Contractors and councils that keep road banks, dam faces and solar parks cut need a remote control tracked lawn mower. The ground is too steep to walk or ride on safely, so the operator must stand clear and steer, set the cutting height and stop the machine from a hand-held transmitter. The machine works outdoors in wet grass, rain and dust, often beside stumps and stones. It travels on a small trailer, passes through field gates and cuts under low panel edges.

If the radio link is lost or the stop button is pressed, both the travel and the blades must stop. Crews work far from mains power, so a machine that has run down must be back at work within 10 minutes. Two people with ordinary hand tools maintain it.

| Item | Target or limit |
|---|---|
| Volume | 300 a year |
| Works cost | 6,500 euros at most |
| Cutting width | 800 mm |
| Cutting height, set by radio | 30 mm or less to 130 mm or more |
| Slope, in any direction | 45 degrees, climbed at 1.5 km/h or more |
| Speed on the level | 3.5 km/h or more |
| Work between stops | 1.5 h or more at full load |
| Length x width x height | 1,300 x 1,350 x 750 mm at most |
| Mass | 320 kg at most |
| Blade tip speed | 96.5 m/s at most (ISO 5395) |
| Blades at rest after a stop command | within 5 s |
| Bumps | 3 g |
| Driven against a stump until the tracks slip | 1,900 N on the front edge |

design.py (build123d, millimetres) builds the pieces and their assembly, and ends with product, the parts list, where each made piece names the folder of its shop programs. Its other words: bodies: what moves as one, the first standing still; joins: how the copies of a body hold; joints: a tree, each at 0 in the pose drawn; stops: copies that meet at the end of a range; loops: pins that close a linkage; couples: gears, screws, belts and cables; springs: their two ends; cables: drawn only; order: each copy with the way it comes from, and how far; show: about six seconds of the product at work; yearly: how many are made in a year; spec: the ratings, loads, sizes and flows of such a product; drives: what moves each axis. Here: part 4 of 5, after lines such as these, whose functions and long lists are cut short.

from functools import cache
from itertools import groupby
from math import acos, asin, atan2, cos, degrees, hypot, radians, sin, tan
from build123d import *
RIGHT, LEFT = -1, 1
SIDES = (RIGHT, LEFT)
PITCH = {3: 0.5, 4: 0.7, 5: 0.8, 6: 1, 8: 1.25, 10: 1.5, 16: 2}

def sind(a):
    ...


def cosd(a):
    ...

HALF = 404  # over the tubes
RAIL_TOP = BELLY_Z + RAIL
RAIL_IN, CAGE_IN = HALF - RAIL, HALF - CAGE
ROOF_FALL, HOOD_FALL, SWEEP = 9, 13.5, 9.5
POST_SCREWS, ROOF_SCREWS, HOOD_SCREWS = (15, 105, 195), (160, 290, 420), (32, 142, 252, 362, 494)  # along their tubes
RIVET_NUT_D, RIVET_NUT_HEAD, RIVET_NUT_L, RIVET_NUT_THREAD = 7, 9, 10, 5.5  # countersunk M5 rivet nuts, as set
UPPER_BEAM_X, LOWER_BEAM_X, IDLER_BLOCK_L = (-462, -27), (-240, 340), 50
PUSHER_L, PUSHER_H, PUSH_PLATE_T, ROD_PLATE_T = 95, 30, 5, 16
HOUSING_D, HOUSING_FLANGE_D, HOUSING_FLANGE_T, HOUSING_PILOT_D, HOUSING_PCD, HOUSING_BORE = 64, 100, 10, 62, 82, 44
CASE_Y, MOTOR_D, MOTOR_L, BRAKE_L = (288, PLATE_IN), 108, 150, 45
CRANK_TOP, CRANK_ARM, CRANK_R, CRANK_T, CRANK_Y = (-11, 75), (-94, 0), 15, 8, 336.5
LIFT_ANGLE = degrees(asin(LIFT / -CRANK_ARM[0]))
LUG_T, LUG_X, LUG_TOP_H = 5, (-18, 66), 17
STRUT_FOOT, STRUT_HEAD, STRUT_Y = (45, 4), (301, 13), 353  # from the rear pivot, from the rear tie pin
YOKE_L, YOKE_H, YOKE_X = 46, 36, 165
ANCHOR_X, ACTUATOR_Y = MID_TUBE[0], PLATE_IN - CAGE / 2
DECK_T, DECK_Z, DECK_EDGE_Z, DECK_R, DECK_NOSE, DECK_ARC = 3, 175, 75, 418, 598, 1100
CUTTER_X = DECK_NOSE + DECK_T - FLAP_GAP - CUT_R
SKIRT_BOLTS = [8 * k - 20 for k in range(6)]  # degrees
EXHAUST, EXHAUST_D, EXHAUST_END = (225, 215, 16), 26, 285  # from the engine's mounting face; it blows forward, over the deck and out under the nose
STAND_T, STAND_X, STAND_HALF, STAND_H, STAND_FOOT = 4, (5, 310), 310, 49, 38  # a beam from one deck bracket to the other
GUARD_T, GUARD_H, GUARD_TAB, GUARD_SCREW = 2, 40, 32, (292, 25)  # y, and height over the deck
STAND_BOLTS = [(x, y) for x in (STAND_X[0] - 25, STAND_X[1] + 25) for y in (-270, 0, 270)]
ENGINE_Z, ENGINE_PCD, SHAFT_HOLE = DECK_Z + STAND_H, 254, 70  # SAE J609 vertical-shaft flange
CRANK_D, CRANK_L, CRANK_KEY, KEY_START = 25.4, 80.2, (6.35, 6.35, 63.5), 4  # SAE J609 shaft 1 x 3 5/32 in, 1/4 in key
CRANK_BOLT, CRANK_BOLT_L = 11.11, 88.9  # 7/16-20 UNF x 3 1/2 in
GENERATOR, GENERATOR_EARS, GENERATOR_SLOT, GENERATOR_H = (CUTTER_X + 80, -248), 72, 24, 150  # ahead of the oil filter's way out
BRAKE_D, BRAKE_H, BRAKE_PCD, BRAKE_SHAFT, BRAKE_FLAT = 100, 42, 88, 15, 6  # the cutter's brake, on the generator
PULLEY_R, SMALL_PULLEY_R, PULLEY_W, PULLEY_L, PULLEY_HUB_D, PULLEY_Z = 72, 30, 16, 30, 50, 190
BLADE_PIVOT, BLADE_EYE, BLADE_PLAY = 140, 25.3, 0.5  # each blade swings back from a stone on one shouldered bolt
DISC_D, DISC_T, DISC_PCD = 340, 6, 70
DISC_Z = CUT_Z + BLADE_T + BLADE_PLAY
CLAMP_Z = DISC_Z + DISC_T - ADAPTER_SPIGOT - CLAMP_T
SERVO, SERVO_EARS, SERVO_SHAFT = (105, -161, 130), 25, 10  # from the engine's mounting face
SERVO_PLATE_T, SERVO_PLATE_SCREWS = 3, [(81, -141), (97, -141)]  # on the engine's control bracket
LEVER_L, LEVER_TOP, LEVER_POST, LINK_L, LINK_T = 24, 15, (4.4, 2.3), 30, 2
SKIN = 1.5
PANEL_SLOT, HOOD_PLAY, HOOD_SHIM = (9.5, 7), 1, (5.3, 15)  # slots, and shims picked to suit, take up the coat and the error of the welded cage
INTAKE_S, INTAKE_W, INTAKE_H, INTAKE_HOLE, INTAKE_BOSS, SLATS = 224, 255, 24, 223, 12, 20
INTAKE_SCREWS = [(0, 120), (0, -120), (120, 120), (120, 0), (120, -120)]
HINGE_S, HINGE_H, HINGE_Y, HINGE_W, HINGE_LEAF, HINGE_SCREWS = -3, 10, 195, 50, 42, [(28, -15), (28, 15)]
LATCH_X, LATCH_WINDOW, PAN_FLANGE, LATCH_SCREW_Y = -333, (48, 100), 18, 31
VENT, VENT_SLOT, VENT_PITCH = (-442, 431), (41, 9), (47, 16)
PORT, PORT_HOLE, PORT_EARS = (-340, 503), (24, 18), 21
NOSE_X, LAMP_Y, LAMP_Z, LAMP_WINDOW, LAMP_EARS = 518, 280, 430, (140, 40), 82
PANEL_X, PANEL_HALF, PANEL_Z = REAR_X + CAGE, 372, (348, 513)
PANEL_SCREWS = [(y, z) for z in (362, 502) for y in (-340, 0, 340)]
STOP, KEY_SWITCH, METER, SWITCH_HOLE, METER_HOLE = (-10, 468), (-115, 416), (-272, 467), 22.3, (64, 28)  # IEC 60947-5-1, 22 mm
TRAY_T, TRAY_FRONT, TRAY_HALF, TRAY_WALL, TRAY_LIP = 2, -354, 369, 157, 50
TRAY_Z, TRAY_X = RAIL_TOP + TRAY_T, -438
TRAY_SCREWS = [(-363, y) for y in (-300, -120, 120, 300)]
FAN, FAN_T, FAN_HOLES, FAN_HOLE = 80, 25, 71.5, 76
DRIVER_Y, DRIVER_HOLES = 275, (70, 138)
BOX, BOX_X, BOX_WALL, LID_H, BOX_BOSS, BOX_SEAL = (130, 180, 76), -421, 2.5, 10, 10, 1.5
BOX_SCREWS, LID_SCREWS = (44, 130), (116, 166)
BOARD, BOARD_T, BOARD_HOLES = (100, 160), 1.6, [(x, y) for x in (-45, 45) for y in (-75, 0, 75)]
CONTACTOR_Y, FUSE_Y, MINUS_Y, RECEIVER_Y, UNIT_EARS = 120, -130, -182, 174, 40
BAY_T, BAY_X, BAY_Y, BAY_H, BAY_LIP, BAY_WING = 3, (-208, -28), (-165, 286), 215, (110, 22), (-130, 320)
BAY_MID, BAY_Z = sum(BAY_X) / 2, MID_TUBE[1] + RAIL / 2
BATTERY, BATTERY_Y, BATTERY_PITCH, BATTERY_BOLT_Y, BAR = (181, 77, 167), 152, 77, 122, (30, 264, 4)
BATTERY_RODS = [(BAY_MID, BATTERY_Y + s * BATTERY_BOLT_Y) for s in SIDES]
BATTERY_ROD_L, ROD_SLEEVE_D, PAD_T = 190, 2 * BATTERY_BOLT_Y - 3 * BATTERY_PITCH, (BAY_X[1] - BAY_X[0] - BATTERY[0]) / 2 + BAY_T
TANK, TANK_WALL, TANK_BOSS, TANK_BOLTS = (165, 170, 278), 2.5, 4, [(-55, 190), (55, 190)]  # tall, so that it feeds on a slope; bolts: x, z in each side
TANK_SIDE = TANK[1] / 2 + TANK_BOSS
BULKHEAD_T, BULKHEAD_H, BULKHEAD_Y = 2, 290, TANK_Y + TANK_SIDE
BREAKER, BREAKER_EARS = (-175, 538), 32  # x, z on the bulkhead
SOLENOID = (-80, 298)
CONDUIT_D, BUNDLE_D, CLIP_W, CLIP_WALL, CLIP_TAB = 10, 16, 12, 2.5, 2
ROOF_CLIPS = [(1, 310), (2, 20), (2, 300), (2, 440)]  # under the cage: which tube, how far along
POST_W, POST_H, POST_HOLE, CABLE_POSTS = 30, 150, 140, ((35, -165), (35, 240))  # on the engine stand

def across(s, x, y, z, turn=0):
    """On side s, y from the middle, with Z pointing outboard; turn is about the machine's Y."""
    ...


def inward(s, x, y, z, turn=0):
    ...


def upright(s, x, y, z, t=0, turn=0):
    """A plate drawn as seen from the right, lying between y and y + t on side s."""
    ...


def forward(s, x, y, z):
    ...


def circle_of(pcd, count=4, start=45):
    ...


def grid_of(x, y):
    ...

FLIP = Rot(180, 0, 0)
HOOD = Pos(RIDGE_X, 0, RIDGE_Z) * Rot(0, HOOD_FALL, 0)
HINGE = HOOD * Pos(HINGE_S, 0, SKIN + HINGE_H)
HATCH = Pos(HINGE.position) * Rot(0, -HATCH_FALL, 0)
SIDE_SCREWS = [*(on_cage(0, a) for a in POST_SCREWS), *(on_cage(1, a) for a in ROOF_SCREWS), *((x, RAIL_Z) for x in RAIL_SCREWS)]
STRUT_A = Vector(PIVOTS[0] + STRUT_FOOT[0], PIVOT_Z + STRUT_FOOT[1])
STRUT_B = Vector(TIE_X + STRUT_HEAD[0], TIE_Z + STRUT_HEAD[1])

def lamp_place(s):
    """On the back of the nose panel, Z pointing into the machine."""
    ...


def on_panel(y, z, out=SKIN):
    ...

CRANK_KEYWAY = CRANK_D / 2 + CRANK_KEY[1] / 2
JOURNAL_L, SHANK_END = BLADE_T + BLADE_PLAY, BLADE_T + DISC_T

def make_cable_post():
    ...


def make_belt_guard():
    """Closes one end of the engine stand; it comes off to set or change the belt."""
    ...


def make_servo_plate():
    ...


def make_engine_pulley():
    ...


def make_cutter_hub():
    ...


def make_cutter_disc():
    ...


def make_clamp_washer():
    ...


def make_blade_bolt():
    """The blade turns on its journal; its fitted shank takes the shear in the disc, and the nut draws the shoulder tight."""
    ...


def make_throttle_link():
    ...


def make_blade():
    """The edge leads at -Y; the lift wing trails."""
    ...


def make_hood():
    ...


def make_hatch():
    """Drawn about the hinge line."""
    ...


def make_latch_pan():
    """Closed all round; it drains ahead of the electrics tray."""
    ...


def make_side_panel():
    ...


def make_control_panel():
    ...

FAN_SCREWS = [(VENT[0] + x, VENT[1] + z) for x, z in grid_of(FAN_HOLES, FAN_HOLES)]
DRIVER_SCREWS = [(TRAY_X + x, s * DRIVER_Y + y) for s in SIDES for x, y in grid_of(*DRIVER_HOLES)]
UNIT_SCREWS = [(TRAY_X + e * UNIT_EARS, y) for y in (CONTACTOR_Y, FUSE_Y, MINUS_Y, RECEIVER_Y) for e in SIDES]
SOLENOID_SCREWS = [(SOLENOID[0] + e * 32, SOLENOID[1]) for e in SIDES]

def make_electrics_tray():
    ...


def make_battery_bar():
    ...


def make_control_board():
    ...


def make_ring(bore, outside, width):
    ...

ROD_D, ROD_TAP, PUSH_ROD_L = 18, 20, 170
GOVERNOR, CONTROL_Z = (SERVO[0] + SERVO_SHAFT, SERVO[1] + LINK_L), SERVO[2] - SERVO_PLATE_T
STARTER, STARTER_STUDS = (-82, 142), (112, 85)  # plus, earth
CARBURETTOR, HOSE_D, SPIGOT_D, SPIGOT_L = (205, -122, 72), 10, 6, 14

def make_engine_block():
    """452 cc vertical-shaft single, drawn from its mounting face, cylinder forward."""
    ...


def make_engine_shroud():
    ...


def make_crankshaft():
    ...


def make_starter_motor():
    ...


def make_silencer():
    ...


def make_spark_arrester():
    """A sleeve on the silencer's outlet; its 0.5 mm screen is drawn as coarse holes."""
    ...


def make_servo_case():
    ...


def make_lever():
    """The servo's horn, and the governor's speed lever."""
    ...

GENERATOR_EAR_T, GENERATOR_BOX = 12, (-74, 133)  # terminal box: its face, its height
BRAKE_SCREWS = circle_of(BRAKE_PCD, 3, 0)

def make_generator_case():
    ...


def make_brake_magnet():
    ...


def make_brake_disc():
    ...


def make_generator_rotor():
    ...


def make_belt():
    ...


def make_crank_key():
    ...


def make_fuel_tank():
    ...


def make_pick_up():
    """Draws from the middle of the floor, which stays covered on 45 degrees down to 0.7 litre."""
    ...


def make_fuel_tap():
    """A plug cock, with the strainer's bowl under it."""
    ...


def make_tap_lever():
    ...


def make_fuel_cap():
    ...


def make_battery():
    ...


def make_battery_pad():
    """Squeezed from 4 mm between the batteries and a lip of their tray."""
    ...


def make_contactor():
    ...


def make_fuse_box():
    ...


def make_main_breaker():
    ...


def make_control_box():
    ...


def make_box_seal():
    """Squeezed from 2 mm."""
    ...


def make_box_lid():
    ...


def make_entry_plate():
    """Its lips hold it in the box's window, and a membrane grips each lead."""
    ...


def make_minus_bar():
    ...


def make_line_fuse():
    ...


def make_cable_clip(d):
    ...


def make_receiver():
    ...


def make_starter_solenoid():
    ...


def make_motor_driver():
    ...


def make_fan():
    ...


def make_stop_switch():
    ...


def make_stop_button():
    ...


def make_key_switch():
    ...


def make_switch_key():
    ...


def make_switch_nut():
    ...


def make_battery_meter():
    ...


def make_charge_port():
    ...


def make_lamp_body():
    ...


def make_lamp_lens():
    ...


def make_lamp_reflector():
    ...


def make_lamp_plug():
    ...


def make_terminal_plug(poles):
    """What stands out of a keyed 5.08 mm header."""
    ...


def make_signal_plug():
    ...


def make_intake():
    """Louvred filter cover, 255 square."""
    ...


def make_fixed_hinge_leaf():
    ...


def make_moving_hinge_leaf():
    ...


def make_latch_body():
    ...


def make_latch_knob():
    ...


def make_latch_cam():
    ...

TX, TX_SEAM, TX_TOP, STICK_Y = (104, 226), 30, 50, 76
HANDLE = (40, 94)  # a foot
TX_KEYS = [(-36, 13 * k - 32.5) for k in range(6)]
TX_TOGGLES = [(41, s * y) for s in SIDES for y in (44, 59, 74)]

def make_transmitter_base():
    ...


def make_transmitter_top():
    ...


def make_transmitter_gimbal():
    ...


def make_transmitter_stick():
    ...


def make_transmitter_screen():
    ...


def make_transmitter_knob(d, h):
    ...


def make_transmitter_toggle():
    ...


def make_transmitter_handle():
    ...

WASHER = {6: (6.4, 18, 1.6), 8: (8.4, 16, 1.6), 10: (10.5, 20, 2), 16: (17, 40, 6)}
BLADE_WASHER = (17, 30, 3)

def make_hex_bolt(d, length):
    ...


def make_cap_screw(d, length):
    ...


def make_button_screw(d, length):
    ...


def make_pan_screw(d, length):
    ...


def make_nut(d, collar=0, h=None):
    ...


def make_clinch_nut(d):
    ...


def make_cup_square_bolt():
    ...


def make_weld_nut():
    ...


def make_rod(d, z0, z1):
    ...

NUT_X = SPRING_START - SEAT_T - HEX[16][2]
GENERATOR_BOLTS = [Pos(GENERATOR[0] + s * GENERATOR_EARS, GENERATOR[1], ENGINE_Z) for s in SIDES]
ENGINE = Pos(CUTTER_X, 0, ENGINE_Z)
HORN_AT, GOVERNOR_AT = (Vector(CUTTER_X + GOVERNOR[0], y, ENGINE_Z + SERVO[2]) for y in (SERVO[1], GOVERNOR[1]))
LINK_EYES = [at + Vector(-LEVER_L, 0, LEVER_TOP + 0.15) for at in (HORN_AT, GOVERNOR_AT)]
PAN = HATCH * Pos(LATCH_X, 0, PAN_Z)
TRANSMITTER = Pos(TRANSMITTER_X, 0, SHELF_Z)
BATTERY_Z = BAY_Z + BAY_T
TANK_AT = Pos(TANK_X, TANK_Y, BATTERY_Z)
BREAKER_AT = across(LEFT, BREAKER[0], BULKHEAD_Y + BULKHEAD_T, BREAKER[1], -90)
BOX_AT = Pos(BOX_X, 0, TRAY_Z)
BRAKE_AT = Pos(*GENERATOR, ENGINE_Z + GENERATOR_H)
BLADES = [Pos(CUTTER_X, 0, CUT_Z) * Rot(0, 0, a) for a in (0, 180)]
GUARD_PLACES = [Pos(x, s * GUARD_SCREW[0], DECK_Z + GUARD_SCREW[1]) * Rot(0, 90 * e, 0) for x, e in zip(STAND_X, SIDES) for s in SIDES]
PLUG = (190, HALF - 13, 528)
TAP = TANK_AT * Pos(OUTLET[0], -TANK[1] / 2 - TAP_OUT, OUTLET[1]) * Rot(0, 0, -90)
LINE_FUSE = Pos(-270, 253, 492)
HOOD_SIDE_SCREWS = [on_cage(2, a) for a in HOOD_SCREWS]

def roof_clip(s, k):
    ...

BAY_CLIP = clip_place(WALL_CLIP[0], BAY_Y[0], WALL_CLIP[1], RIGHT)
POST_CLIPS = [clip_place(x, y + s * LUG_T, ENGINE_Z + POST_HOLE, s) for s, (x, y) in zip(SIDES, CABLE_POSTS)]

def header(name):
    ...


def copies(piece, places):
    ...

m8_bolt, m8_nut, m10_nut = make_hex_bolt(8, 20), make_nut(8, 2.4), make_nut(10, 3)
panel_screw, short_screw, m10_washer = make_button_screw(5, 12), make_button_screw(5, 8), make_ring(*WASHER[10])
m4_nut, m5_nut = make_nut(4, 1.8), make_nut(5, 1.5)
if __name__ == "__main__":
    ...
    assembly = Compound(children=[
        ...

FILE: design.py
        *copies(make_weld_nut(), [Pos(*at, DECK_Z + STAND_T) for at in STAND_BOLTS]),  # Stand nut
        *copies(make_belt_guard(), [Pos(sum(STAND_X) / 2, 0, DECK_Z) * Rot(0, 0, 90 - 90 * s) for s in SIDES]),  # Belt guard
        *copies(make_hex_bolt(6, 12), [at * Pos(0, 0, GUARD_T) for at in GUARD_PLACES]),  # Guard bolt
        *copies(make_clinch_nut(6), [at * Pos(0, 0, -STAND_T) * FLIP for at in GUARD_PLACES]),  # Guard nut
        *copies(make_cable_post(), [upright(s, x, s * y, ENGINE_Z, LUG_T) for s, (x, y) in zip(SIDES, CABLE_POSTS)]),  # Cable post
        ENGINE * make_engine_block(),  # Engine block-1
        ENGINE * make_engine_shroud(),  # Engine shroud-1
        ENGINE * make_crankshaft(),  # Crankshaft-1
        ENGINE * Pos(STARTER) * make_starter_motor(),  # Starter motor-1
        ENGINE * make_silencer(),  # Silencer-1
        ENGINE * forward(LEFT, EXHAUST_END, *EXHAUST[1:]) * make_spark_arrester(),  # Spark arrester-1
        *copies(m8_bolt, [ENGINE * Pos(*at, -STAND_T) * FLIP for at in circle_of(ENGINE_PCD)]),  # Engine bolt
        ENGINE * Pos(0, 0, CONTROL_Z) * make_servo_plate(),  # Servo plate-1
        *copies(make_pan_screw(4, 8), [ENGINE * Pos(*at, SERVO[2]) for at in SERVO_PLATE_SCREWS]),  # Servo plate screw
        ENGINE * Pos(SERVO) * make_servo_case(),  # Servo case-1
        Pos(HORN_AT) * make_lever(),  # Servo horn-1
        Pos(GOVERNOR_AT) * make_lever(),  # Governor lever-1
        Pos(LINK_EYES[0]) * Pos(0, LINK_L / 2) * make_throttle_link(),  # Throttle link-1
        *copies(make_pan_screw(3, 6), [Pos(at) * Pos(-LEVER_L, 0, LEVER_TOP + LEVER_POST[1]) for at in (HORN_AT, GOVERNOR_AT)]),  # Link screw
        *copies(make_pan_screw(4, 8), [ENGINE * Pos(SERVO) * Pos(s * SERVO_EARS, 0, 3) for s in SIDES]),  # Servo screw
        Pos(*GENERATOR, ENGINE_Z) * make_generator_case(),  # Generator case-1
        Pos(*GENERATOR, ENGINE_Z) * make_generator_rotor(),  # Generator rotor-1
        BRAKE_AT * make_brake_magnet(),  # Brake magnet-1
        BRAKE_AT * make_brake_disc(),  # Brake disc-1
        *copies(make_cap_screw(5, 50), [BRAKE_AT * Pos(*at, BRAKE_H) for at in BRAKE_SCREWS]),  # Brake screw
        *copies(make_cup_square_bolt(), [at * Pos(0, 0, -STAND_T) * FLIP for at in GENERATOR_BOLTS]),  # Generator bolt
        *copies(make_ring(*WASHER[8]), [at * Pos(0, 0, GENERATOR_EAR_T) for at in GENERATOR_BOLTS]),  # Generator washer
        *copies(m8_nut, [at * Pos(0, 0, GENERATOR_EAR_T + WASHER[8][2]) for at in GENERATOR_BOLTS]),  # Generator nut
        Pos(0, 0, PULLEY_Z + PULLEY_W / 2) * make_belt(),  # Belt-1
        ENGINE * Pos(CRANK_KEYWAY - CRANK_KEY[1] - 0.3, 0, KEY_START - CRANK_L) * make_crank_key(),  # Crank key-1
        Pos(CUTTER_X, 0, PULLEY_Z) * make_engine_pulley(),  # Engine pulley-1
        Pos(CUTTER_X, 0, DISC_Z + DISC_T) * make_cutter_hub(),  # Cutter hub-1
        Pos(CUTTER_X, 0, DISC_Z) * make_cutter_disc(),  # Cutter disc-1
        *copies(make_hex_bolt(8, 16), [Pos(CUTTER_X, 0, DISC_Z) * Pos(at) * FLIP for at in circle_of(DISC_PCD)]),  # Disc bolt
        Pos(CUTTER_X, 0, CLAMP_Z) * make_clamp_washer(),  # Clamp washer-1
        Pos(CUTTER_X, 0, CLAMP_Z) * FLIP * make_hex_bolt(CRANK_BOLT, CRANK_BOLT_L),  # Crank bolt-1
        *copies(make_blade(), BLADES),  # Blade
        *copies(make_blade_bolt(), [at * Pos(BLADE_PIVOT, 0, 0) for at in BLADES]),  # Blade bolt
        *copies(make_ring(*BLADE_WASHER), [at * Pos(BLADE_PIVOT, 0, JOURNAL_L + DISC_T) for at in BLADES]),  # Blade washer
        *copies(make_nut(16, 4.8), [at * Pos(BLADE_PIVOT, 0, JOURNAL_L + DISC_T + BLADE_WASHER[2]) for at in BLADES]),  # Blade nut
        # Batteries, tank and electrics
        *copies(make_battery(), [Pos(BAY_MID, BATTERY_Y + k * BATTERY_PITCH, BATTERY_Z) * Rot(0, 0, 180 * (k == 0)) for k in (-1, 0, 1)]),  # Battery
        *copies(make_battery_pad(), [Pos(BAY_MID + e * (BATTERY[0] + PAD_T) / 2, BATTERY_Y, BATTERY_Z + BAY_T) for e in SIDES]),  # Battery pad
        *copies(make_ring(8, ROD_SLEEVE_D, BATTERY[2]), [Pos(*at, BATTERY_Z) for at in BATTERY_RODS]),  # Rod sleeve
        Pos(BAY_MID, BATTERY_Y, BATTERY_Z + BATTERY[2]) * make_battery_bar(),  # Battery bar-1
        *copies(make_rod(8, -BATTERY_ROD_L, 0), [Pos(*at, BAY_Z - 6.5 + BATTERY_ROD_L) for at in BATTERY_RODS]),  # Battery rod
        *copies(m8_nut, [Pos(*at, BATTERY_Z + BATTERY[2] + BAR[2]) for at in BATTERY_RODS]),  # Battery bar nut
        *copies(make_weld_nut(), [Pos(*at, BAY_Z) * FLIP for at in BATTERY_RODS]),  # Battery nut
        BREAKER_AT * make_main_breaker(),  # Main breaker-1
        *copies(make_rod(5, 0, 12), [BREAKER_AT * Pos(s * BREAKER_EARS, 0, -BULKHEAD_T) for s in SIDES]),  # Breaker stud
        *copies(m5_nut, [BREAKER_AT * Pos(s * BREAKER_EARS, 0, 3) for s in SIDES]),  # Breaker nut
        Pos(*SOLENOID, BATTERY_Z) * make_starter_solenoid(),  # Starter solenoid-1
        *copies(make_pan_screw(4, 8), [Pos(*at, BATTERY_Z + 3) for at in SOLENOID_SCREWS]),  # Solenoid screw
        *copies(make_clinch_nut(4), [Pos(*at, BAY_Z) * FLIP for at in SOLENOID_SCREWS]),  # Solenoid nut
        LINE_FUSE * make_line_fuse(),  # Line fuse-1
        TANK_AT * make_fuel_tank(),  # Fuel tank-1
        TANK_AT * make_pick_up(),  # Pick up-1
        TANK_AT * Pos(0, 0, TANK[2]) * make_fuel_cap(),  # Fuel cap-1
        TAP * make_fuel_tap(),  # Fuel tap-1
        TAP * make_tap_lever(),  # Tap lever-1
        *copies(make_ring(HOSE_D, HOSE_D + 2, 7), [TAP * Pos(13, 0, 0) * Rot(0, 90, 0), ENGINE * Pos(CARBURETTOR) * Rot(90, 0, 0) * Pos(0, 0, 3)]),  # Hose clip
        *copies(make_hex_bolt(6, 12), [TANK_AT * across(s, x, TANK_SIDE + t, z) for s, t in zip(SIDES, (BAY_T, BULKHEAD_T)) for x, z in TANK_BOLTS]),  # Tank bolt
        *copies(make_cable_clip(BUNDLE_D), [BAY_CLIP, *POST_CLIPS, *(roof_clip(s, 0) for s in SIDES)]),  # Bundle clip
        *copies(make_button_screw(5, 16), [at * Pos(0, 0, -t) * FLIP for at, t in zip([BAY_CLIP, *POST_CLIPS], (BAY_T, LUG_T, LUG_T))]),  # Bundle screw
        *copies(m5_nut, [at * Pos(0, 0, CLIP_TAB) for at in (BAY_CLIP, *POST_CLIPS)]),  # Bundle nut
        *copies(make_cable_clip(CONDUIT_D), [roof_clip(s, k) for s in SIDES for k in (1, 2, 3)]),  # Conduit clip
        *copies(panel_screw, [roof_clip(s, k) * Pos(0, 0, CLIP_TAB) for s in SIDES for k in range(len(ROOF_CLIPS))]),  # Roof clip screw
        Location() * make_electrics_tray(),  # Electrics tray-1
        *copies(panel_screw, [Pos(*at, TRAY_Z) for at in TRAY_SCREWS]),  # Tray screw
        *copies(make_fan(), [inward(s, VENT[0], TRAY_HALF - TRAY_T, VENT[1]) for s in SIDES]),  # Fan
        *copies(make_pan_screw(4, 30), [inward(s, x, TRAY_HALF - TRAY_T - FAN_T, z) for s in SIDES for x, z in FAN_SCREWS]),  # Fan screw
        *copies(make_motor_driver(), [Pos(TRAY_X, s * DRIVER_Y, TRAY_Z) for s in SIDES]),  # Motor driver
        Pos(TRAY_X, CONTACTOR_Y, TRAY_Z) * make_contactor(),  # Contactor-1
        Pos(TRAY_X, FUSE_Y, TRAY_Z) * make_fuse_box(),  # Fuse box-1
        Pos(TRAY_X, MINUS_Y, TRAY_Z) * make_minus_bar(),  # Minus bar-1
        Pos(TRAY_X, RECEIVER_Y, TRAY_Z) * make_receiver(),  # Receiver-1
        *copies(make_pan_screw(4, 8), [Pos(*at, TRAY_Z + 4) for at in DRIVER_SCREWS + UNIT_SCREWS]),  # Unit screw
        *copies(make_clinch_nut(4), [Pos(*at, RAIL_TOP) * FLIP for at in DRIVER_SCREWS + UNIT_SCREWS]),  # Unit nut
        *copies(make_clinch_nut(4), [across(s, x, TRAY_HALF, z) for s in SIDES for x, z in FAN_SCREWS]),  # Fan nut
        *copies(make_clinch_nut(5), [forward(LEFT, PANEL_X + TRAY_T, *at) for at in PANEL_SCREWS]),  # Control panel nut
        BOX_AT * make_control_box(),  # Control box-1
        BOX_AT * make_entry_plate(),  # Entry plate-1
        BOX_AT * Pos(0, 0, BOX[2]) * make_box_seal(),  # Box seal-1
        BOX_AT * Pos(0, 0, BOX[2] + BOX_SEAL) * make_box_lid(),  # Box lid-1
        *copies(make_pan_screw(4, 20), [BOX_AT * Pos(*at, BOX[2] + BOX_SEAL + LID_H) for at in grid_of(*LID_SCREWS)]),  # Lid screw
        *copies(make_pan_screw(4, 8), [BOX_AT * Pos(*at, -TRAY_T) * FLIP for at in grid_of(*BOX_SCREWS)]),  # Box screw
        BOX_AT * Pos(0, 0, BOX_BOSS) * make_control_board(),  # Control board-1
        *copies(make_pan_screw(3, 6), [BOX_AT * Pos(*at, BOX_BOSS + BOARD_T) for at in BOARD_HOLES]),  # Board screw
        *copies(make_terminal_plug(4), [header(name) for name in ("J1", "J2", "J3")]),  # Terminal plug
        header("J4") * make_terminal_plug(8),  # Wide terminal plug-1
        *copies(make_signal_plug(), [header(name) for name in ("J5", "J6", "J7", "J8")]),  # Signal plug
        Plane.YZ.offset(PANEL_X - SKIN).location * make_control_panel(),  # Control panel-1
        *copies(short_screw, [on_panel(*at) for at in PANEL_SCREWS]),  # Control panel screw
        on_panel(*STOP) * make_stop_switch(),  # Stop switch-1
        on_panel(*STOP) * make_stop_button(),  # Stop button-1
        on_panel(*KEY_SWITCH) * make_key_switch(),  # Key switch-1
        on_panel(*KEY_SWITCH) * make_switch_key(),  # Switch key-1
        *copies(make_switch_nut(), [on_panel(*at, 0) * FLIP for at in (STOP, KEY_SWITCH)]),  # Switch nut
        on_panel(*METER) * make_battery_meter(),  # Battery meter-1
        # Panels and fittings
        *copies(make_side_panel(), [upright(s, 0, HALF, 0, SKIN) for s in SIDES]),  # Side panel
        *copies(panel_screw, [across(s, x, HALF + SKIN, z) for s in SIDES for x, z in SIDE_SCREWS]),  # Side screw
        across(RIGHT, PORT[0], HALF + SKIN, PORT[1]) * make_charge_port(),  # Charge port-1
        *copies(make_pan_screw(4, 12), [across(RIGHT, PORT[0] + e * PORT_EARS, HALF + SKIN + 3, PORT[1]) for e in SIDES]),  # Port screw
        *copies(m4_nut, [inward(RIGHT, PORT[0] + e * PORT_EARS, HALF, PORT[1]) for e in SIDES]),  # Port nut
        *copies(make_rod(5, 0, 12), [lamp_place(s) * Pos(e * LAMP_EARS, 0, -SKIN) for s in SIDES for e in SIDES]),  # Lamp stud
        *copies(make_lamp_body(), [lamp_place(s) for s in SIDES]),  # Lamp body
        *copies(make_lamp_lens(), [lamp_place(s) for s in SIDES]),  # Lamp lens
        *copies(make_lamp_reflector(), [lamp_place(s) for s in SIDES]),  # Lamp reflector
        *copies(m5_nut, [lamp_place(s) * Pos(e * LAMP_EARS, 0, 3) for s in SIDES for e in SIDES]),  # Lamp nut
        *copies(make_lamp_plug(), [Pos(PLUG[0], s * PLUG[1], PLUG[2]) * Rot(0, HOOD_FALL, 0) for s in SIDES]),  # Lamp plug
        *copies(make_ring(*HOOD_SHIM, HOOD_PLAY), [across(s, x, HALF, z) for s in SIDES for x, z in HOOD_SIDE_SCREWS]),  # Hood shim
        HOOD * make_hood(),  # Hood-1
        *copies(panel_screw, [across(s, x, HALF + HOOD_PLAY + SKIN, z) for s in SIDES for x, z in HOOD_SIDE_SCREWS]),  # Hood screw
        HOOD * Pos(INTAKE_S, 0, SKIN) * make_intake(),  # Intake-1
        *copies(make_pan_screw(4, 20), [HOOD * Pos(INTAKE_S + x, y, SKIN + INTAKE_BOSS) for x, y in INTAKE_SCREWS]),  # Intake screw
        *copies(m4_nut, [HOOD * Pos(INTAKE_S + x, y, 0) * FLIP for x, y in INTAKE_SCREWS]),  # Intake nut
        *copies(make_fixed_hinge_leaf(), [HINGE * Pos(0, s * HINGE_Y) for s in SIDES]),  # Fixed hinge leaf
        *copies(make_moving_hinge_leaf(), [HATCH * Pos(0, s * HINGE_Y) for s in SIDES]),  # Moving hinge leaf
        *copies(short_screw, [frame * Pos(way * x, s * HINGE_Y + y, -HINGE_H - SKIN) * FLIP for frame, way in ((HINGE, 1), (HATCH, -1)) for s in SIDES for x, y in HINGE_SCREWS]),  # Hinge screw
        HATCH * make_hatch(),  # Hatch-1
        PAN * make_latch_pan(),  # Latch pan-1

        PAN * make_latch_body(),  # Latch body-1
        PAN * make_latch_knob(),  # Latch knob-1
        PAN * make_latch_cam(),  # Latch cam-1
        PAN * Pos(0, 0, -9.1) * FLIP * make_button_screw(6, 8),  # Cam screw-1
        *copies(make_pan_screw(4, 6), [PAN * Pos(0, s * LATCH_SCREW_Y) * FLIP for s in SIDES]),  # Latch screw
        # Transmitter
        TRANSMITTER * make_transmitter_base(),  # Transmitter base-1
        TRANSMITTER * make_transmitter_top(),  # Transmitter top-1
        *copies(make_transmitter_gimbal(), [TRANSMITTER * Pos(0, s * STICK_Y, TX_TOP) for s in SIDES]),  # Transmitter gimbal
        *copies(make_transmitter_stick(), [TRANSMITTER * Pos(0, s * STICK_Y, TX_TOP) for s in SIDES]),  # Transmitter stick
        TRANSMITTER * Pos(-2, 0, TX_TOP - 3) * make_transmitter_screen(),  # Transmitter screen-1
        TRANSMITTER * Pos(37, 0, TX_TOP - 3) * make_transmitter_knob(19, 14),  # Transmitter knob-1
        *copies(make_transmitter_knob(8, 3), [TRANSMITTER * Pos(*at, TX_TOP - 3) for at in TX_KEYS]),  # Transmitter key
        *copies(make_transmitter_toggle(), [TRANSMITTER * Pos(*at, TX_TOP - 3) for at in TX_TOGGLES]),  # Transmitter toggle
        *copies(make_transmitter_handle(), [TRANSMITTER * Rot(0, 0, a) * Pos(0, HANDLE[1], TX_TOP - 3) for a in (0, 180)]),  # Transmitter handle
    ])


# ---------------------------------------------------------------- product

NAME = {RIGHT: "right", LEFT: "left"}
X, Y, Z, BACK, BELOW = [1, 0, 0], [0, 1, 0], [0, 0, 1], [-1, 0, 0], [0, 0, -1]
BLACK, SATIN, ZINC, YELLOW = "#101213 paint", "#25272b paint", "zinc steel", "#c9a95c paint"
S235, DC01, C45, TURNING = "mild steel S235", "steel DC01", "steel C45", "free-cutting steel 11SMnPb30"


def of(piece, s, each=1):
    """The copies of a piece on side s."""
    return [f"{piece}-{each * (s > 0) + k + 1}" for k in range(each)]


def one(piece, s):
    return of(piece, s)[0]


def every(piece, count):
    return [f"{piece}-{k + 1}" for k in range(count)]


def made(material, finish, *names):
    return {n: {"folder": n.lower().replace(" ", "_"), "material": material, "finish": finish} for n in names}


def standard(size, *names, finish=ZINC):
    return {n: {"bought": size, "finish": finish} for n in names}


def unit(title, *parts):
    return {name: {"bought": title, "material": material, "finish": finish, "grams": grams, **dict(*more)} for name, material, finish, grams, *more in parts}


def thread(d, points, z0, z1, male=False, pitch=None):
    return [{"male": male, "d": d, "pitch": pitch or PITCH[d], "from": [*p, z0], "to": [*p, z1]} for p in points]


def tapped_in(*lists):
    return {"threads": sum(lists, [])}


MID = [(0, 0)]
GEARMOTOR = "brushless motor 24 V 800 W at 3000 rpm, 4500 rpm at most, with Hall sensors, thermistor, spring brake and 48:1 spur reducer"
ENGINE_NAME = "four-stroke petrol motor 452 cc, 16 hp at 3600 rpm, governed to 2200 rpm at most and 6.9 kW, vertical shaft, electric start, automatic choke, fuel and oil pumps, silencer with spark arrester"
CASE_THREADS = tapped_in(thread(8, circle_of(HOUSING_PCD), CASE_Y[1], CASE_Y[1] - 14))
LEVER_THREAD = tapped_in(thread(3, [(-LEVER_L, 0)], 12, LEVER_TOP + LEVER_POST[1]))
BOX_THREADS = tapped_in(thread(3, BOARD_HOLES, BOX_BOSS, BOX_BOSS - 7), thread(4, grid_of(*BOX_SCREWS), 0, 7), thread(4, grid_of(*LID_SCREWS), BOX[2], BOX[2] - 12))
pieces = {
    **made(S235, BLACK, "Rear sill", "Rear rail", "Front rail", "Nose sill", "Motor plate", "Cross tube", "Tray tube", "Rear post", "Rear roof tube", "Front roof tube", "Front post", "Roof cross tube"),
    **made(S235, BLACK, "Anchor post", "Anchor lug", "Outrigger", "Beam post", "Rear outrigger", "Rear leg", "Brace", "Upper beam", "Lower beam", "Idler block", "Rod plate", "Pivot lug", "Strut lug"),
    **made(S235, BLACK, "Battery tray", "Bulkhead", "Latch keeper", "Battery bar", "Idler guide", "Idler head", "Pusher", "Push plate", "Axle sleeve", "Lift crank", "Tie bar", "Rod yoke"),
    **made(S235, BLACK, "Deck top", "Deck wall", "Front band", "Deck bracket", "Engine stand", "Cable post", "Skid", "Belt guard"),
    **made("structural steel S355", BLACK, "Push strap", "Deck hanger", "Cutter disc"),
    **made(DC01, BLACK, "Nose panel", "Shelf", "Panel strip", "Electrics tray", "Control panel", "Side panel", "Hood", "Hatch", "Latch pan"),
    **made(TURNING, ZINC, "Spring seat", "Axle cap", "Trunnion"),
    **made(S235, "steel", "Bearing spacer"),
    **made(C45, ZINC, "Axle", "Drive shaft", "Pivot pin", "Arm pin", "Tie pin", "Drive hub", "Cutter hub", "Clamp washer"),
    **made(S235, ZINC, "Throttle link", "Servo plate"),
    **made(C45, SATIN, "Sprocket"),
    **made("alloy steel 42CrMo4", "blackened steel", "Blade", "Blade bolt"),
    **made("cast iron", SATIN, "Idler wheel", "Road wheel"),
    **made("aluminium 6061-T6", BLACK, "Drive housing"),
    **made("aluminium 6061-T6", "aluminium", "Engine pulley"),
    **made("phosphor bronze", "bronze", "Long bush", "Arm bush"),
    **made("spring steel", "#8a5a3c paint", "Tension spring"),
    **made("spring steel", ZINC, "Rear buffer spring", "Front buffer spring"),
    **made("rubber NR", "black rubber", "Skirt", "Rear flap"),
    **made("FR4", "green", "Control board"),
    **standard("ROD M16x250", "Tension rod", finish=YELLOW), **standard("ROD M10x170", "Push rod"), **standard("ROD M8x190", "Battery rod"),
    **standard("ISO4035 M16", "Lock nut"), **standard("ISO4032 M16", "Tension nut"), **standard("ISO10511 M4", "Port nut", "Intake nut"),
    **standard("ISO4017 M10x25", "Axle bolt", finish=YELLOW), **standard("ISO4017 M10x20", "Sprocket bolt", finish=YELLOW), **standard("ISO4017 M10x30", "Hanger bolt"),
    **standard("ISO4017 M8x20", "Engine bolt"), **standard("ISO4017 M8x16", "Stand bolt", "Disc bolt"),
    **standard("ISO4017 M6x30", "Skirt bolt"), **standard("ISO4017 M6x20", "Flap bolt"), **standard("ISO4017 M6x12", "Tank bolt", "Guard bolt"),
    **standard("ISO4762 M8x30", "Housing screw"), **standard("ISO4762 M5x50", "Brake screw"), **standard("ISO7380 M5x16", "Bundle screw"),
    **standard("ISO7380 M5x12", "Tray screw", "Side screw", "Hood screw", "Roof clip screw", finish="blackened steel"), **standard("ISO7380 M5x8", "Control panel screw", finish="blackened steel"),
    **standard("ISO7380 M5x8", "Hinge screw"), **standard("ISO7380 M6x8", "Cam screw"),
    **standard("ISO7045 M4x6", "Latch screw"), **standard("ISO7045 M4x8", "Servo screw", "Servo plate screw", "Solenoid screw", "Unit screw", "Box screw"), **standard("ISO7045 M4x12", "Port screw"),
    **standard("ISO7045 M4x20", "Intake screw", "Lid screw"), **standard("ISO7045 M4x30", "Fan screw"), **standard("ISO7045 M3x6", "Board screw", "Link screw"),
    **standard("ISO7040 M16", "Blade nut"), **standard("ISO7040 M10", "Buffer nut", "Hanger nut"), **standard("ISO7040 M8", "Stud nut", "Generator nut", "Battery bar nut"),
    **standard("ISO7040 M6", "Skirt nut", "Flap nut"), **standard("ISO7040 M5", "Lamp nut", "Bundle nut", "Breaker nut"),
    **standard("ISO7089 M16", "Blade washer"), **standard("ISO7089 M10", "Sprocket washer", "Buffer washer", "Hanger shim"), **standard("ISO7089 M8", "Generator washer"),
    **standard("DIN6799 9", "Pivot clip", "Arm clip", "Tie clip"), **standard("STUD M5x12", "Lamp stud", "Breaker stud"),
    **standard("CLINCH M4", "Unit nut", "Fan nut", "Solenoid nut"), **standard("CLINCH M5", "Control panel nut"), **standard("CLINCH M6", "Guard nut"),
    **unit("countersunk rivet nut M5", ("Rivet nut", "steel", ZINC, 2, {"set": True} | tapped_in(thread(5, MID, RIVET_NUT_THREAD - RIVET_NUT_L, -RIVET_NUT_L)))),
    **unit("cup square bolt ISO 8678 M8 x 30", ("Generator bolt", "steel", ZINC, 17, tapped_in(thread(8, MID, -5, -30, True)))),
    **unit("rubber-lined cable clip DIN 3016, 16 x 12", ("Bundle clip", "steel", "black rubber", 8)),
    **unit("rubber-lined cable clip DIN 3016, 10 x 12", ("Conduit clip", "steel", "black rubber", 6)),
    **unit("self-adhesive foam strip 14 x 4", ("Battery pad", "foam", "black rubber", 2)),
    **unit("self-adhesive shim washer 5.3 x 15 x 1", ("Hood shim", "stainless steel 304", "stainless steel", 1)),
    **unit("rubber hose 8 x 13", ("Rod sleeve", "rubber", "black rubber", 16)),
    **unit("spring hose clip 10", ("Hose clip", "spring steel", ZINC, 1)),
    **unit("weld nut DIN 929 M8", ("Stand nut", "steel", BLACK, 5, tapped_in(thread(8, MID, -0.9, 6.5)))),
    **unit("hexagon weld nut DIN 929 M8", ("Battery nut", "steel", BLACK, 5, tapped_in(thread(8, MID, -0.9, 6.5)))),
    **unit("sealed ball bearing 6004-2RS", ("Wheel bearing inner", "steel", "steel", 22), ("Wheel bearing outer", "steel", "steel", 47)),
    **unit("sealed ball bearing 6205-2RS", ("Drive bearing inner", "steel", "steel", 45), ("Drive bearing outer", "steel", "steel", 85)),
    **unit("heavy washer DIN 7349 17 x 40 x 6", ("Hub washer", "steel", YELLOW, 48)),
    **unit("large washer ISO 7093 6.4 x 18", ("Skirt washer", "steel", ZINC, 3)),
    **unit("wide washer ISO 7093 6.4 x 18", ("Flap washer", "steel", ZINC, 3)),
    **unit("circlip DIN 472 42 x 1.75", ("Wheel circlip", "spring steel", "blackened steel", 6, {"flexible": True})),
    **unit("lip seal 35 x 52 x 7", ("Shaft seal", "rubber NBR", "black rubber", 12)),
    **unit("parallel key DIN 6885 A 8 x 7 x 36", ("Drive key", "steel", "steel", 15)),
    **unit("square key 1/4 x 2 1/2 in", ("Crank key", "steel", "steel", 20)),
    **unit("slotted nut DIN 935 M16", ("Slotted nut", "steel", YELLOW, 38, tapped_in(thread(16, MID, 0, 13)))),
    **unit("split pin ISO 1234 4 x 32", ("Split pin", "steel", ZINC, 3, {"set": True})),
    **unit("hexagon bolt 7/16-20 UNF x 3 1/2 in, grade 8", ("Crank bolt", "steel", YELLOW, 78, tapped_in(thread(CRANK_BOLT, MID, 0, -CRANK_BOLT_L, True, 1.27)))),
    **unit("rubber track 150 x 60 x 42, steel corded", ("Track", "rubber", "#55585d rubber", 11000)),
    **unit(GEARMOTOR, ("Right gear case", "aluminium", BLACK, 2200, CASE_THREADS), ("Left gear case", "aluminium", BLACK, 2200, CASE_THREADS), ("Output gear", "steel", "steel", 1400), ("Cluster gear", "steel", "steel", 1100),
           ("Motor stator", "steel", SATIN, 4300), ("Motor rotor", "steel", "steel", 1900), ("Motor brake", "steel", SATIN, 1100)),
    **unit("linear actuator 24 V 60 W 4000 N 3 mm/s, 110 stroke, 220 between eyes, self-locking lead screw, adjustable limit switches", ("Actuator body", "aluminium", "aluminium", 1200),
           ("Actuator rod", "stainless steel 304", "stainless steel", 220, tapped_in(thread(10, MID, 0, -ROD_TAP - 3)))),
    **unit("gas spring 250 N, 110 stroke, with M8 ball joints", ("Gas spring body", "steel", SATIN, 150), ("Gas spring rod", "steel", "blackened steel", 70),
           ("Ball stud", "steel", ZINC, 12, tapped_in(thread(8, MID, RAIL_IN - STRUT_Y, RAIL_IN - STRUT_Y + 16, True)))),
    **unit(ENGINE_NAME, ("Engine block", "aluminium", "aluminium", 17500, tapped_in(thread(8, circle_of(ENGINE_PCD), 0, 20), thread(4, SERVO_PLATE_SCREWS, CONTROL_Z, CONTROL_Z - 6))),
           ("Engine shroud", "PA6-GF30", "dark grey plastic", 1800), ("Crankshaft", "steel", "blackened steel", 11000, tapped_in(thread(CRANK_BOLT, MID, -CRANK_L, 35 - CRANK_L, pitch=1.27))),
           ("Governor lever", "steel", ZINC, 8, LEVER_THREAD), ("Starter motor", "steel", SATIN, 1900), ("Silencer", "steel", "blackened steel", 2300), ("Spark arrester", "stainless steel 304", "stainless steel", 40)),
    **unit("throttle servo 5 V 1.5 N m", ("Servo case", "ABS", "black plastic", 55), ("Servo horn", "aluminium", "aluminium", 5, LEVER_THREAD)),
    **unit("generator 28 V 70 A, two shaft ends, with regulator and SPZ pulley", ("Generator case", "aluminium", SATIN, 3800, tapped_in(thread(5, BRAKE_SCREWS, GENERATOR_H, GENERATOR_H - 12))), ("Generator rotor", "steel", "steel", 2500)),
    **unit("spring-applied brake 8 N m, coil 24 V 25 W", ("Brake magnet", "steel", SATIN, 1250), ("Brake disc", "steel", "steel", 150)),  # 20 N m at the crankshaft: the cutter stands in about 2 s
    **unit("V-belt XPZ 837", ("Belt", "rubber", "black rubber", 60)),
    **unit("fuel tank 7 L with roll-over vented cap, pick-up, tap, strainer and tapped brass sleeves in its walls",
           ("Fuel tank", "HDPE", "#c8201e plastic", 800, {"threads": [{"male": False, "d": 6, "pitch": PITCH[6], "from": [x, s * TANK_SIDE, z], "to": [x, s * (TANK_SIDE - 12), z]} for s in SIDES for x, z in TANK_BOLTS]}),
           ("Pick up", "brass", "brass", 50), ("Fuel cap", "HDPE", "black plastic", 40),
           ("Fuel tap", "zinc", ZINC, 60), ("Tap lever", "zinc", ZINC, 12)),
    **unit("sealed lead-acid battery 12 V 20 Ah", ("Battery", "ABS", "dark grey plastic", 5900)),
    **unit("starter solenoid 12 V 150 A", ("Starter solenoid", "steel", YELLOW, 220)),
    **unit("potted brushless motor driver 24 V 100 A peak, with field weakening, current limit, thermistor input and brake output", ("Motor driver", "aluminium", "aluminium", 700)),
    **unit("DC contactor 200 A, coil 24 V 6 W", ("Contactor", "PA6-GF30", "black plastic", 380)),
    **unit("circuit breaker 150 A with isolating button, ignition protected", ("Main breaker", "PA6-GF30", "black plastic", 140)),
    **unit("enclosure 180 x 130, IP66, with brass inserts", ("Control box", "PC", "grey plastic", 260, BOX_THREADS), ("Box lid", "PC", "grey plastic", 90), ("Box seal", "rubber EPDM", "black rubber", 5)),
    **unit("membrane cable entry plate with a grommet for each lead, IP65", ("Entry plate", "TPE", "black rubber", 35)),
    **unit("covered fuse box 32 V with fuses of 125, 100, 15 and 15 A", ("Fuse box", "PA6-GF30", "black plastic", 160)),
    **unit("bus bar 250 A, four M6 studs", ("Minus bar", "PA6-GF30", "black plastic", 90)),
    **unit("in-line blade fuse holder with 10 A fuse", ("Line fuse", "PA6", "black plastic", 12)),
    **unit("radio receiver 2.4 GHz 5 V, serial output with failsafe", ("Receiver", "ABS", "black plastic", 30)),
    **unit("fan 80 x 25, 24 V 2 W", ("Fan", "PBT-GF30", "black plastic", 80)),
    **unit("emergency stop switch 22 mm, normally closed, 10 A", ("Stop switch", "PA6", "yellow plastic", 50, tapped_in(thread(22, MID, 0, -14, True, 1.5))), ("Stop button", "PA6", "red plastic", 15)),
    **unit("key switch 22 mm 24 V 20 A", ("Key switch", "zinc", "chrome", 70, tapped_in(thread(22, MID, 0, -14, True, 1.5))), ("Switch key", "PA6", "black plastic", 10)),
    **unit("panel nut M22 x 1.5", ("Switch nut", "steel", ZINC, 10, tapped_in(thread(22, MID, 0, 5, pitch=1.5)))),
    **unit("battery meter 24 V, snap-in", ("Battery meter", "ABS", "dark grey plastic", 25)),
    **unit("charging socket 24 V 10 A with flap", ("Charge port", "PA6", "#ffa126 plastic", 20)),
    **unit("LED lamp 24 V 18 W", ("Lamp body", "aluminium", SATIN, 230), ("Lamp lens", "PC", "clear", 12), ("Lamp reflector", "PC", "white plastic", 30)),
    **unit("two-pole cable plug 24 V 10 A", ("Lamp plug", "PA6", "white plastic", 8)),
    **unit("screw terminal plug 5.08 mm, 4 poles, 12 A", ("Terminal plug", "PA6", "green plastic", 7)),
    **unit("screw terminal plug 5.08 mm, 8 poles, 12 A", ("Wide terminal plug", "PA6", "green plastic", 14)),
    **unit("crimp plug XH 2.5 mm, 3 poles", ("Signal plug", "PA6", "white plastic", 1)),
    **unit("louvred filter cover 255 x 255", ("Intake", "ABS", "#1d1e24 plastic", 330)),
    **unit("torque hinge 84 x 50, 2 N m", *((n, "zinc", SATIN, 90, tapped_in(thread(5, [(way * x, y) for x, y in HINGE_SCREWS], -HINGE_H, 8 - HINGE_H))) for n, way in (("Fixed hinge leaf", 1), ("Moving hinge leaf", -1)))),
    **unit("sunk quarter-turn latch with lift paddle and detent", ("Latch body", "zinc", "chrome", 70, tapped_in(thread(4, [(0, s * LATCH_SCREW_Y) for s in SIDES], SKIN, SKIN + 6))),
           ("Latch knob", "zinc", "chrome", 45, tapped_in(thread(6, MID, -9, 1))), ("Latch cam", "steel", ZINC, 20)),
    **unit("radio transmitter 2.4 GHz, two sticks, with its own cell", ("Transmitter base", "ABS", "black plastic", 330), ("Transmitter top", "ABS", "#3fd6d2 plastic", 200), ("Transmitter gimbal", "ABS", "black plastic", 25),
           ("Transmitter stick", "aluminium", "aluminium", 4), ("Transmitter screen", "PC", "dark grey plastic", 20), ("Transmitter knob", "ABS", "black plastic", 4), ("Transmitter key", "ABS", "black plastic", 1),
           ("Transmitter toggle", "steel", "chrome", 4), ("Transmitter handle", "aluminium", "dark grey paint", 35)),
}

bodies, joints, joins, couples, loops, stops, springs, drives, order = {"frame": ["Rear sill-1"]}, [], [], [], [], [], [], [], []


def joint(name, on, at, axis, members, kind="hinge", **more):
    """A body, and the joint of the same name that carries it."""
    bodies[name] = members
    joints.append({"name": name, "type": kind, "on": on, "moves": name, "at": list(at), "axis": list(axis), **more})


def join(how, a, *others):
    joins.extend([a, b, how] for b in others)


def locked(screws, *into):
    """Medium thread locker; the screws go into one piece, or into one each."""
    joins.extend([screw, b, "glue"] for screw, b in zip(screws, into * len(screws)))


def put(names, way=None, travel=60, **more):
    return {"put": [names] if isinstance(names, str) else names, **({"from": list(way), "travel": travel} if way else {}), **more}


def group(name, steps, way=None, travel=60, **more):
    return [{"group": name, "steps": steps}, put("@" + name, way, travel, **more)]


def lifted(angle):
    """Lengths of the actuator and of the gas spring, with the cranks turned up by angle."""
    move = Vector(CRANK_TOP).rotate(Axis.Z, -angle) - Vector(CRANK_TOP)
    return (Vector(YOKE_X - ANCHOR_X, 0) + move).length, (STRUT_B - STRUT_A + move).length


STROKE = [round(lifted(s * LIFT_ANGLE)[0] - lifted(0)[0], 1) for s in SIDES]  # the actuators' limit switches are set to these
NUT_TRAVEL = round(NUT_X - 8 - UPPER_BEAM_X[1] - ROD_PLATE_T, 1)  # back to the rod plate
HOOD_UP, HATCH_UP = (list(Plane(frame).z_dir) for frame in (HOOD, HATCH))
HOOD_DOWN, HATCH_DOWN = ([-v for v in way] for way in (HOOD_UP, HATCH_UP))
AXLE_NAMES = ("rear idler", "rear road wheel", "front road wheel", "front idler")

# The frame is MIG welded in a jig, then powder coated
order += [put("Tray tube-1")]
for s in SIDES:
    out = [0, s, 0]
    order += [put(one("Motor plate", s), out)] + [put("Cross tube-1", Y, 60)] * (s == RIGHT) + [put([one("Rear rail", s), one("Front rail", s)], out)]
    join("weld", one("Motor plate", s), "Tray tube-1", "Cross tube-1", one("Rear rail", s), one("Front rail", s), one("Anchor post", s))
order += [put("Rear sill-1", BACK), put("Nose sill-1", X), put("Nose sill-2", X)]
bulkhead = group("bulkhead", [put("Bulkhead-1"), put(every("Breaker stud", 2), [0, -1, 0], 20)], Z)
order += [*group("battery tray", [put("Battery tray-1"), put(every("Solenoid nut", 2), BELOW), *bulkhead], Z, 250), put(every("Battery nut", 2), BELOW)]
join("press", "Battery tray-1", *every("Solenoid nut", 2))
join("press", "Bulkhead-1", *every("Breaker stud", 2))
join("weld", "Nose sill-1", "Nose sill-2")
join("weld", "Battery tray-1", "Cross tube-1", "Bulkhead-1", *every("Battery nut", 2))
for s in SIDES:
    out, sleeves, lugs = [0, s, 0], of("Axle sleeve", s, 4), of("Pivot lug", s, 3)
    beam = [put(one("Upper beam", s)), put([one("Lower beam", s), one("Idler block", s)], BELOW), put(one("Rod plate", s), X), put(sleeves[:3], out), put(one("Beam post", s), Z), put(one("Outrigger", s), Z),
            put(one("Rear outrigger", s), [0, -s, 0]), put(one("Rear leg", s), Z), put(one("Brace", s), X)]
    order += [put(one("Anchor post", s), Z), put(of("Anchor lug", s, 2), Z), put([lugs[2], one("Strut lug", s)], Z), put(lugs[:2], Z), *group(f"{NAME[s]} beam", beam, BELOW, 150)]
    order += [put([one("Rear post", s), one("Front post", s)], Z), put(one("Front roof tube", s), Z), put(one("Rear roof tube", s), Z)]
    join("weld", one("Rear rail", s), "Rear sill-1", one("Rear post", s), one("Rear leg", s))
    join("weld", one("Front rail", s), one("Nose sill", s), one("Front post", s), one("Outrigger", s), one("Brace", s), one("Strut lug", s), *lugs)
    join("weld", one("Rear roof tube", s), one("Rear post", s), one("Front roof tube", s))
    join("weld", one("Front roof tube", s), one("Front post", s), "Roof cross tube-2")
    join("weld", one("Rear post", s), "Roof cross tube-1")
    join("weld", one("Anchor post", s), "Cross tube-1", *of("Anchor lug", s, 2))
    join("weld", one("Upper beam", s), one("Lower beam", s), one("Idler block", s), one("Rod plate", s), one("Beam post", s), one("Rear outrigger", s))
    join("weld", one("Outrigger", s), one("Beam post", s), one("Brace", s))
    join("weld", one("Rear leg", s), one("Rear outrigger", s))
    join("weld", one("Motor plate", s), one("Outrigger", s), one("Rear leg", s))
    join("weld", one("Idler block", s), sleeves[0])
    join("weld", one("Lower beam", s), *sleeves[1:3])
    join("weld", "Nose panel-1", one("Nose sill", s), one("Front post", s))
    join("weld", "Shelf-1", one("Rear roof tube", s))
    join("press", "Nose panel-1", *of("Lamp stud", s, 2))
join("weld", "Roof cross tube-1", "Shelf-1", "Panel strip-1")
join("press", "Panel strip-1", *every("Control panel nut", 6)[3:])
order += [put(every("Roof cross tube", 2), Z, 80), *group("panel strip", [put("Panel strip-1"), put(every("Control panel nut", 6)[3:], X)], X), *group("shelf", [put("Shelf-1"), put("Latch keeper-1", BELOW)], Z, 80)]
join("weld", "Shelf-1", "Latch keeper-1")
order += group("nose", [put("Nose panel-1"), *(put(of("Lamp stud", s, 2), [cosd(SWEEP), s * sind(SWEEP), 0], 20) for s in SIDES)], X, 120)

# Rivet nuts go into the coated frame. The screws in them have a locking patch, which isn't listed as a join
PANEL_TUBES = ["Rear post"] * len(POST_SCREWS) + ["Rear roof tube"] * len(ROOF_SCREWS) + ["Rear rail", "Front rail"] + ["Front roof tube"] * len(HOOD_SCREWS)
CLIP_TUBES = [("Rear roof tube", "Front roof tube")[which - 1] for which, _ in ROOF_CLIPS]
rivet_nuts = [(one(tube, s), [0, s, 0]) for s in SIDES for tube in PANEL_TUBES]
rivet_nuts += [(one(tube, s), list(Plane(roof_clip(s, k)).z_dir)) for s in SIDES for k, tube in enumerate(CLIP_TUBES)] + [("Tray tube-1", Z)] * len(TRAY_SCREWS)
for (tube_copy, way), run in groupby(enumerate(rivet_nuts, 1), key=lambda numbered: numbered[1]):
    nuts = [f"Rivet nut-{number}" for number, _ in run]
    order += [put(nuts, way, 15)]
    join("stake", tube_copy, *nuts)

# Deck with engine, generator and cutter
ENGINE_PARTS = ["Engine block-1", "Engine shroud-1", "Starter motor-1", "Silencer-1", "Spark arrester-1"]
deck = ["Deck top-1", "Deck wall-1", "Front band-1", "Skirt-1", "Rear flap-1", "Engine stand-1", "Servo plate-1", "Servo case-1", "Generator case-1", "Brake magnet-1", "Belt-1", "Hose clip-2", *ENGINE_PARTS]
deck += [f"Bundle {piece}-{k}" for piece in ("clip", "screw", "nut") for k in (2, 3)]
for piece, count in (("Deck bracket", 2), ("Cable post", 2), ("Skirt washer", 6), ("Skirt bolt", 6), ("Skirt nut", 6), ("Stand bolt", 6), ("Stand nut", 6), ("Engine bolt", 4), ("Servo screw", 2), ("Generator washer", 2),
                     ("Generator bolt", 2), ("Generator nut", 2), ("Deck hanger", 4), ("Hanger shim", 8), ("Hanger bolt", 8), ("Hanger nut", 8), ("Arm pin", 4), ("Arm clip", 4),
                     ("Skid", 2), ("Flap washer", 4), ("Flap bolt", 4), ("Flap nut", 4), ("Belt guard", 2), ("Guard bolt", 4), ("Guard nut", 4), ("Servo plate screw", 2), ("Brake screw", 3)):
    deck += every(piece, count)
join("weld", "Deck top-1", "Deck wall-1", "Front band-1", *every("Deck bracket", 2))
join("weld", "Deck wall-1", *every("Skid", 2))
join("weld", "Engine stand-1", *every("Stand nut", 6), *every("Cable post", 2))
join("press", "Engine stand-1", *every("Guard nut", 4))
locked(every("Engine bolt", 4) + every("Servo plate screw", 2), "Engine block-1")
locked(every("Brake screw", 3), "Generator case-1")
locked(every("Stand bolt", 6), *every("Stand nut", 6))
locked(every("Disc bolt", 4), "Cutter hub-1")
locked(["Crank bolt-1", "Link screw-1", "Link screw-2"], "Crankshaft-1", "Servo horn-1", "Governor lever-1")


def clipped(k, facing):
    """Steps that screw a bundle clip to a face which looks to that side."""
    return [put(f"Bundle screw-{k}", path=[[0, -facing * 60, 0], [0, 0, 280]]), put(f"Bundle clip-{k}", [0, facing, 0], 20), put(f"Bundle nut-{k}", [0, facing, 0], 20)]


power = [put("Engine stand-1"), put(every("Stand nut", 6) + every("Cable post", 2), Z), put(every("Guard nut", 4)[:2], X, 20), put(every("Guard nut", 4)[2:], BACK, 20), *clipped(2, RIGHT), *clipped(3, LEFT),
         put([*ENGINE_PARTS, "Crankshaft-1", "Governor lever-1"], Z, 130), put("Hose clip-2", [0, -1, 0], 80), put(every("Engine bolt", 4), BELOW, 40),
         put("Servo plate-1", [0, -1, 0]), put(every("Servo plate screw", 2), Z, 15), put(["Servo case-1", "Servo horn-1"], Z, 35), put(every("Servo screw", 2), Z, 15),
         put("Throttle link-1", path=[[0, 0, 4], [0, -120, 0]]), put(every("Link screw", 2), Z, 120),
         put(["Generator case-1", "Generator rotor-1"], Z), put(every("Generator bolt", 2), BELOW, 40), put(every("Generator washer", 2), Z, 20), put(every("Generator nut", 2), Z, 20),
         put(["Brake magnet-1", "Brake disc-1"], Z), put(every("Brake screw", 3), Z),
         put("Crank key-1", X, 12), put("Engine pulley-1", BELOW, 120), put("Belt-1", in_place="wound")]  # the endless belt is slipped on with the generator slid in
cutter = [put("Cutter disc-1"), put("Cutter hub-1", Z), put(every("Disc bolt", 4), BELOW), put(every("Blade", 2), BELOW), put(every("Blade bolt", 2), BELOW), put(every("Blade washer", 2), Z), put(every("Blade nut", 2), Z)]
deck_steps = [put("Deck top-1"), put("Deck wall-1", BELOW), put("Front band-1", X), put(every("Deck bracket", 2), Z), put(every("Skid", 2), BELOW), put("Skirt-1", X)]
deck_steps += [put("Rear flap-1", BACK), put(every("Flap washer", 4), BACK), put(every("Flap bolt", 4), BACK), put(every("Flap nut", 4), X, 30)]
for k, a in enumerate(SKIRT_BOLTS, 1):
    way = [cosd(a), sind(a), 0]
    deck_steps += [put(f"Skirt washer-{k}", way), put(f"Skirt bolt-{k}", way), put(f"Skirt nut-{k}", [-v for v in way], 30)]
deck_steps += [*group("power unit", power, Z, 100), put(every("Stand bolt", 6), BELOW, 120)]
deck_steps += [*group("cutter", cutter, BELOW, 140), put("Clamp washer-1", BELOW), put("Crank bolt-1", BELOW, 100)]
deck_steps += [*(put(one("Belt guard", s), path=[[0, s * 12, 0], [0, 0, 55]]) for s in SIDES), put(every("Guard bolt", 4)[:2], BACK, 15), put(every("Guard bolt", 4)[2:], X, 15)]
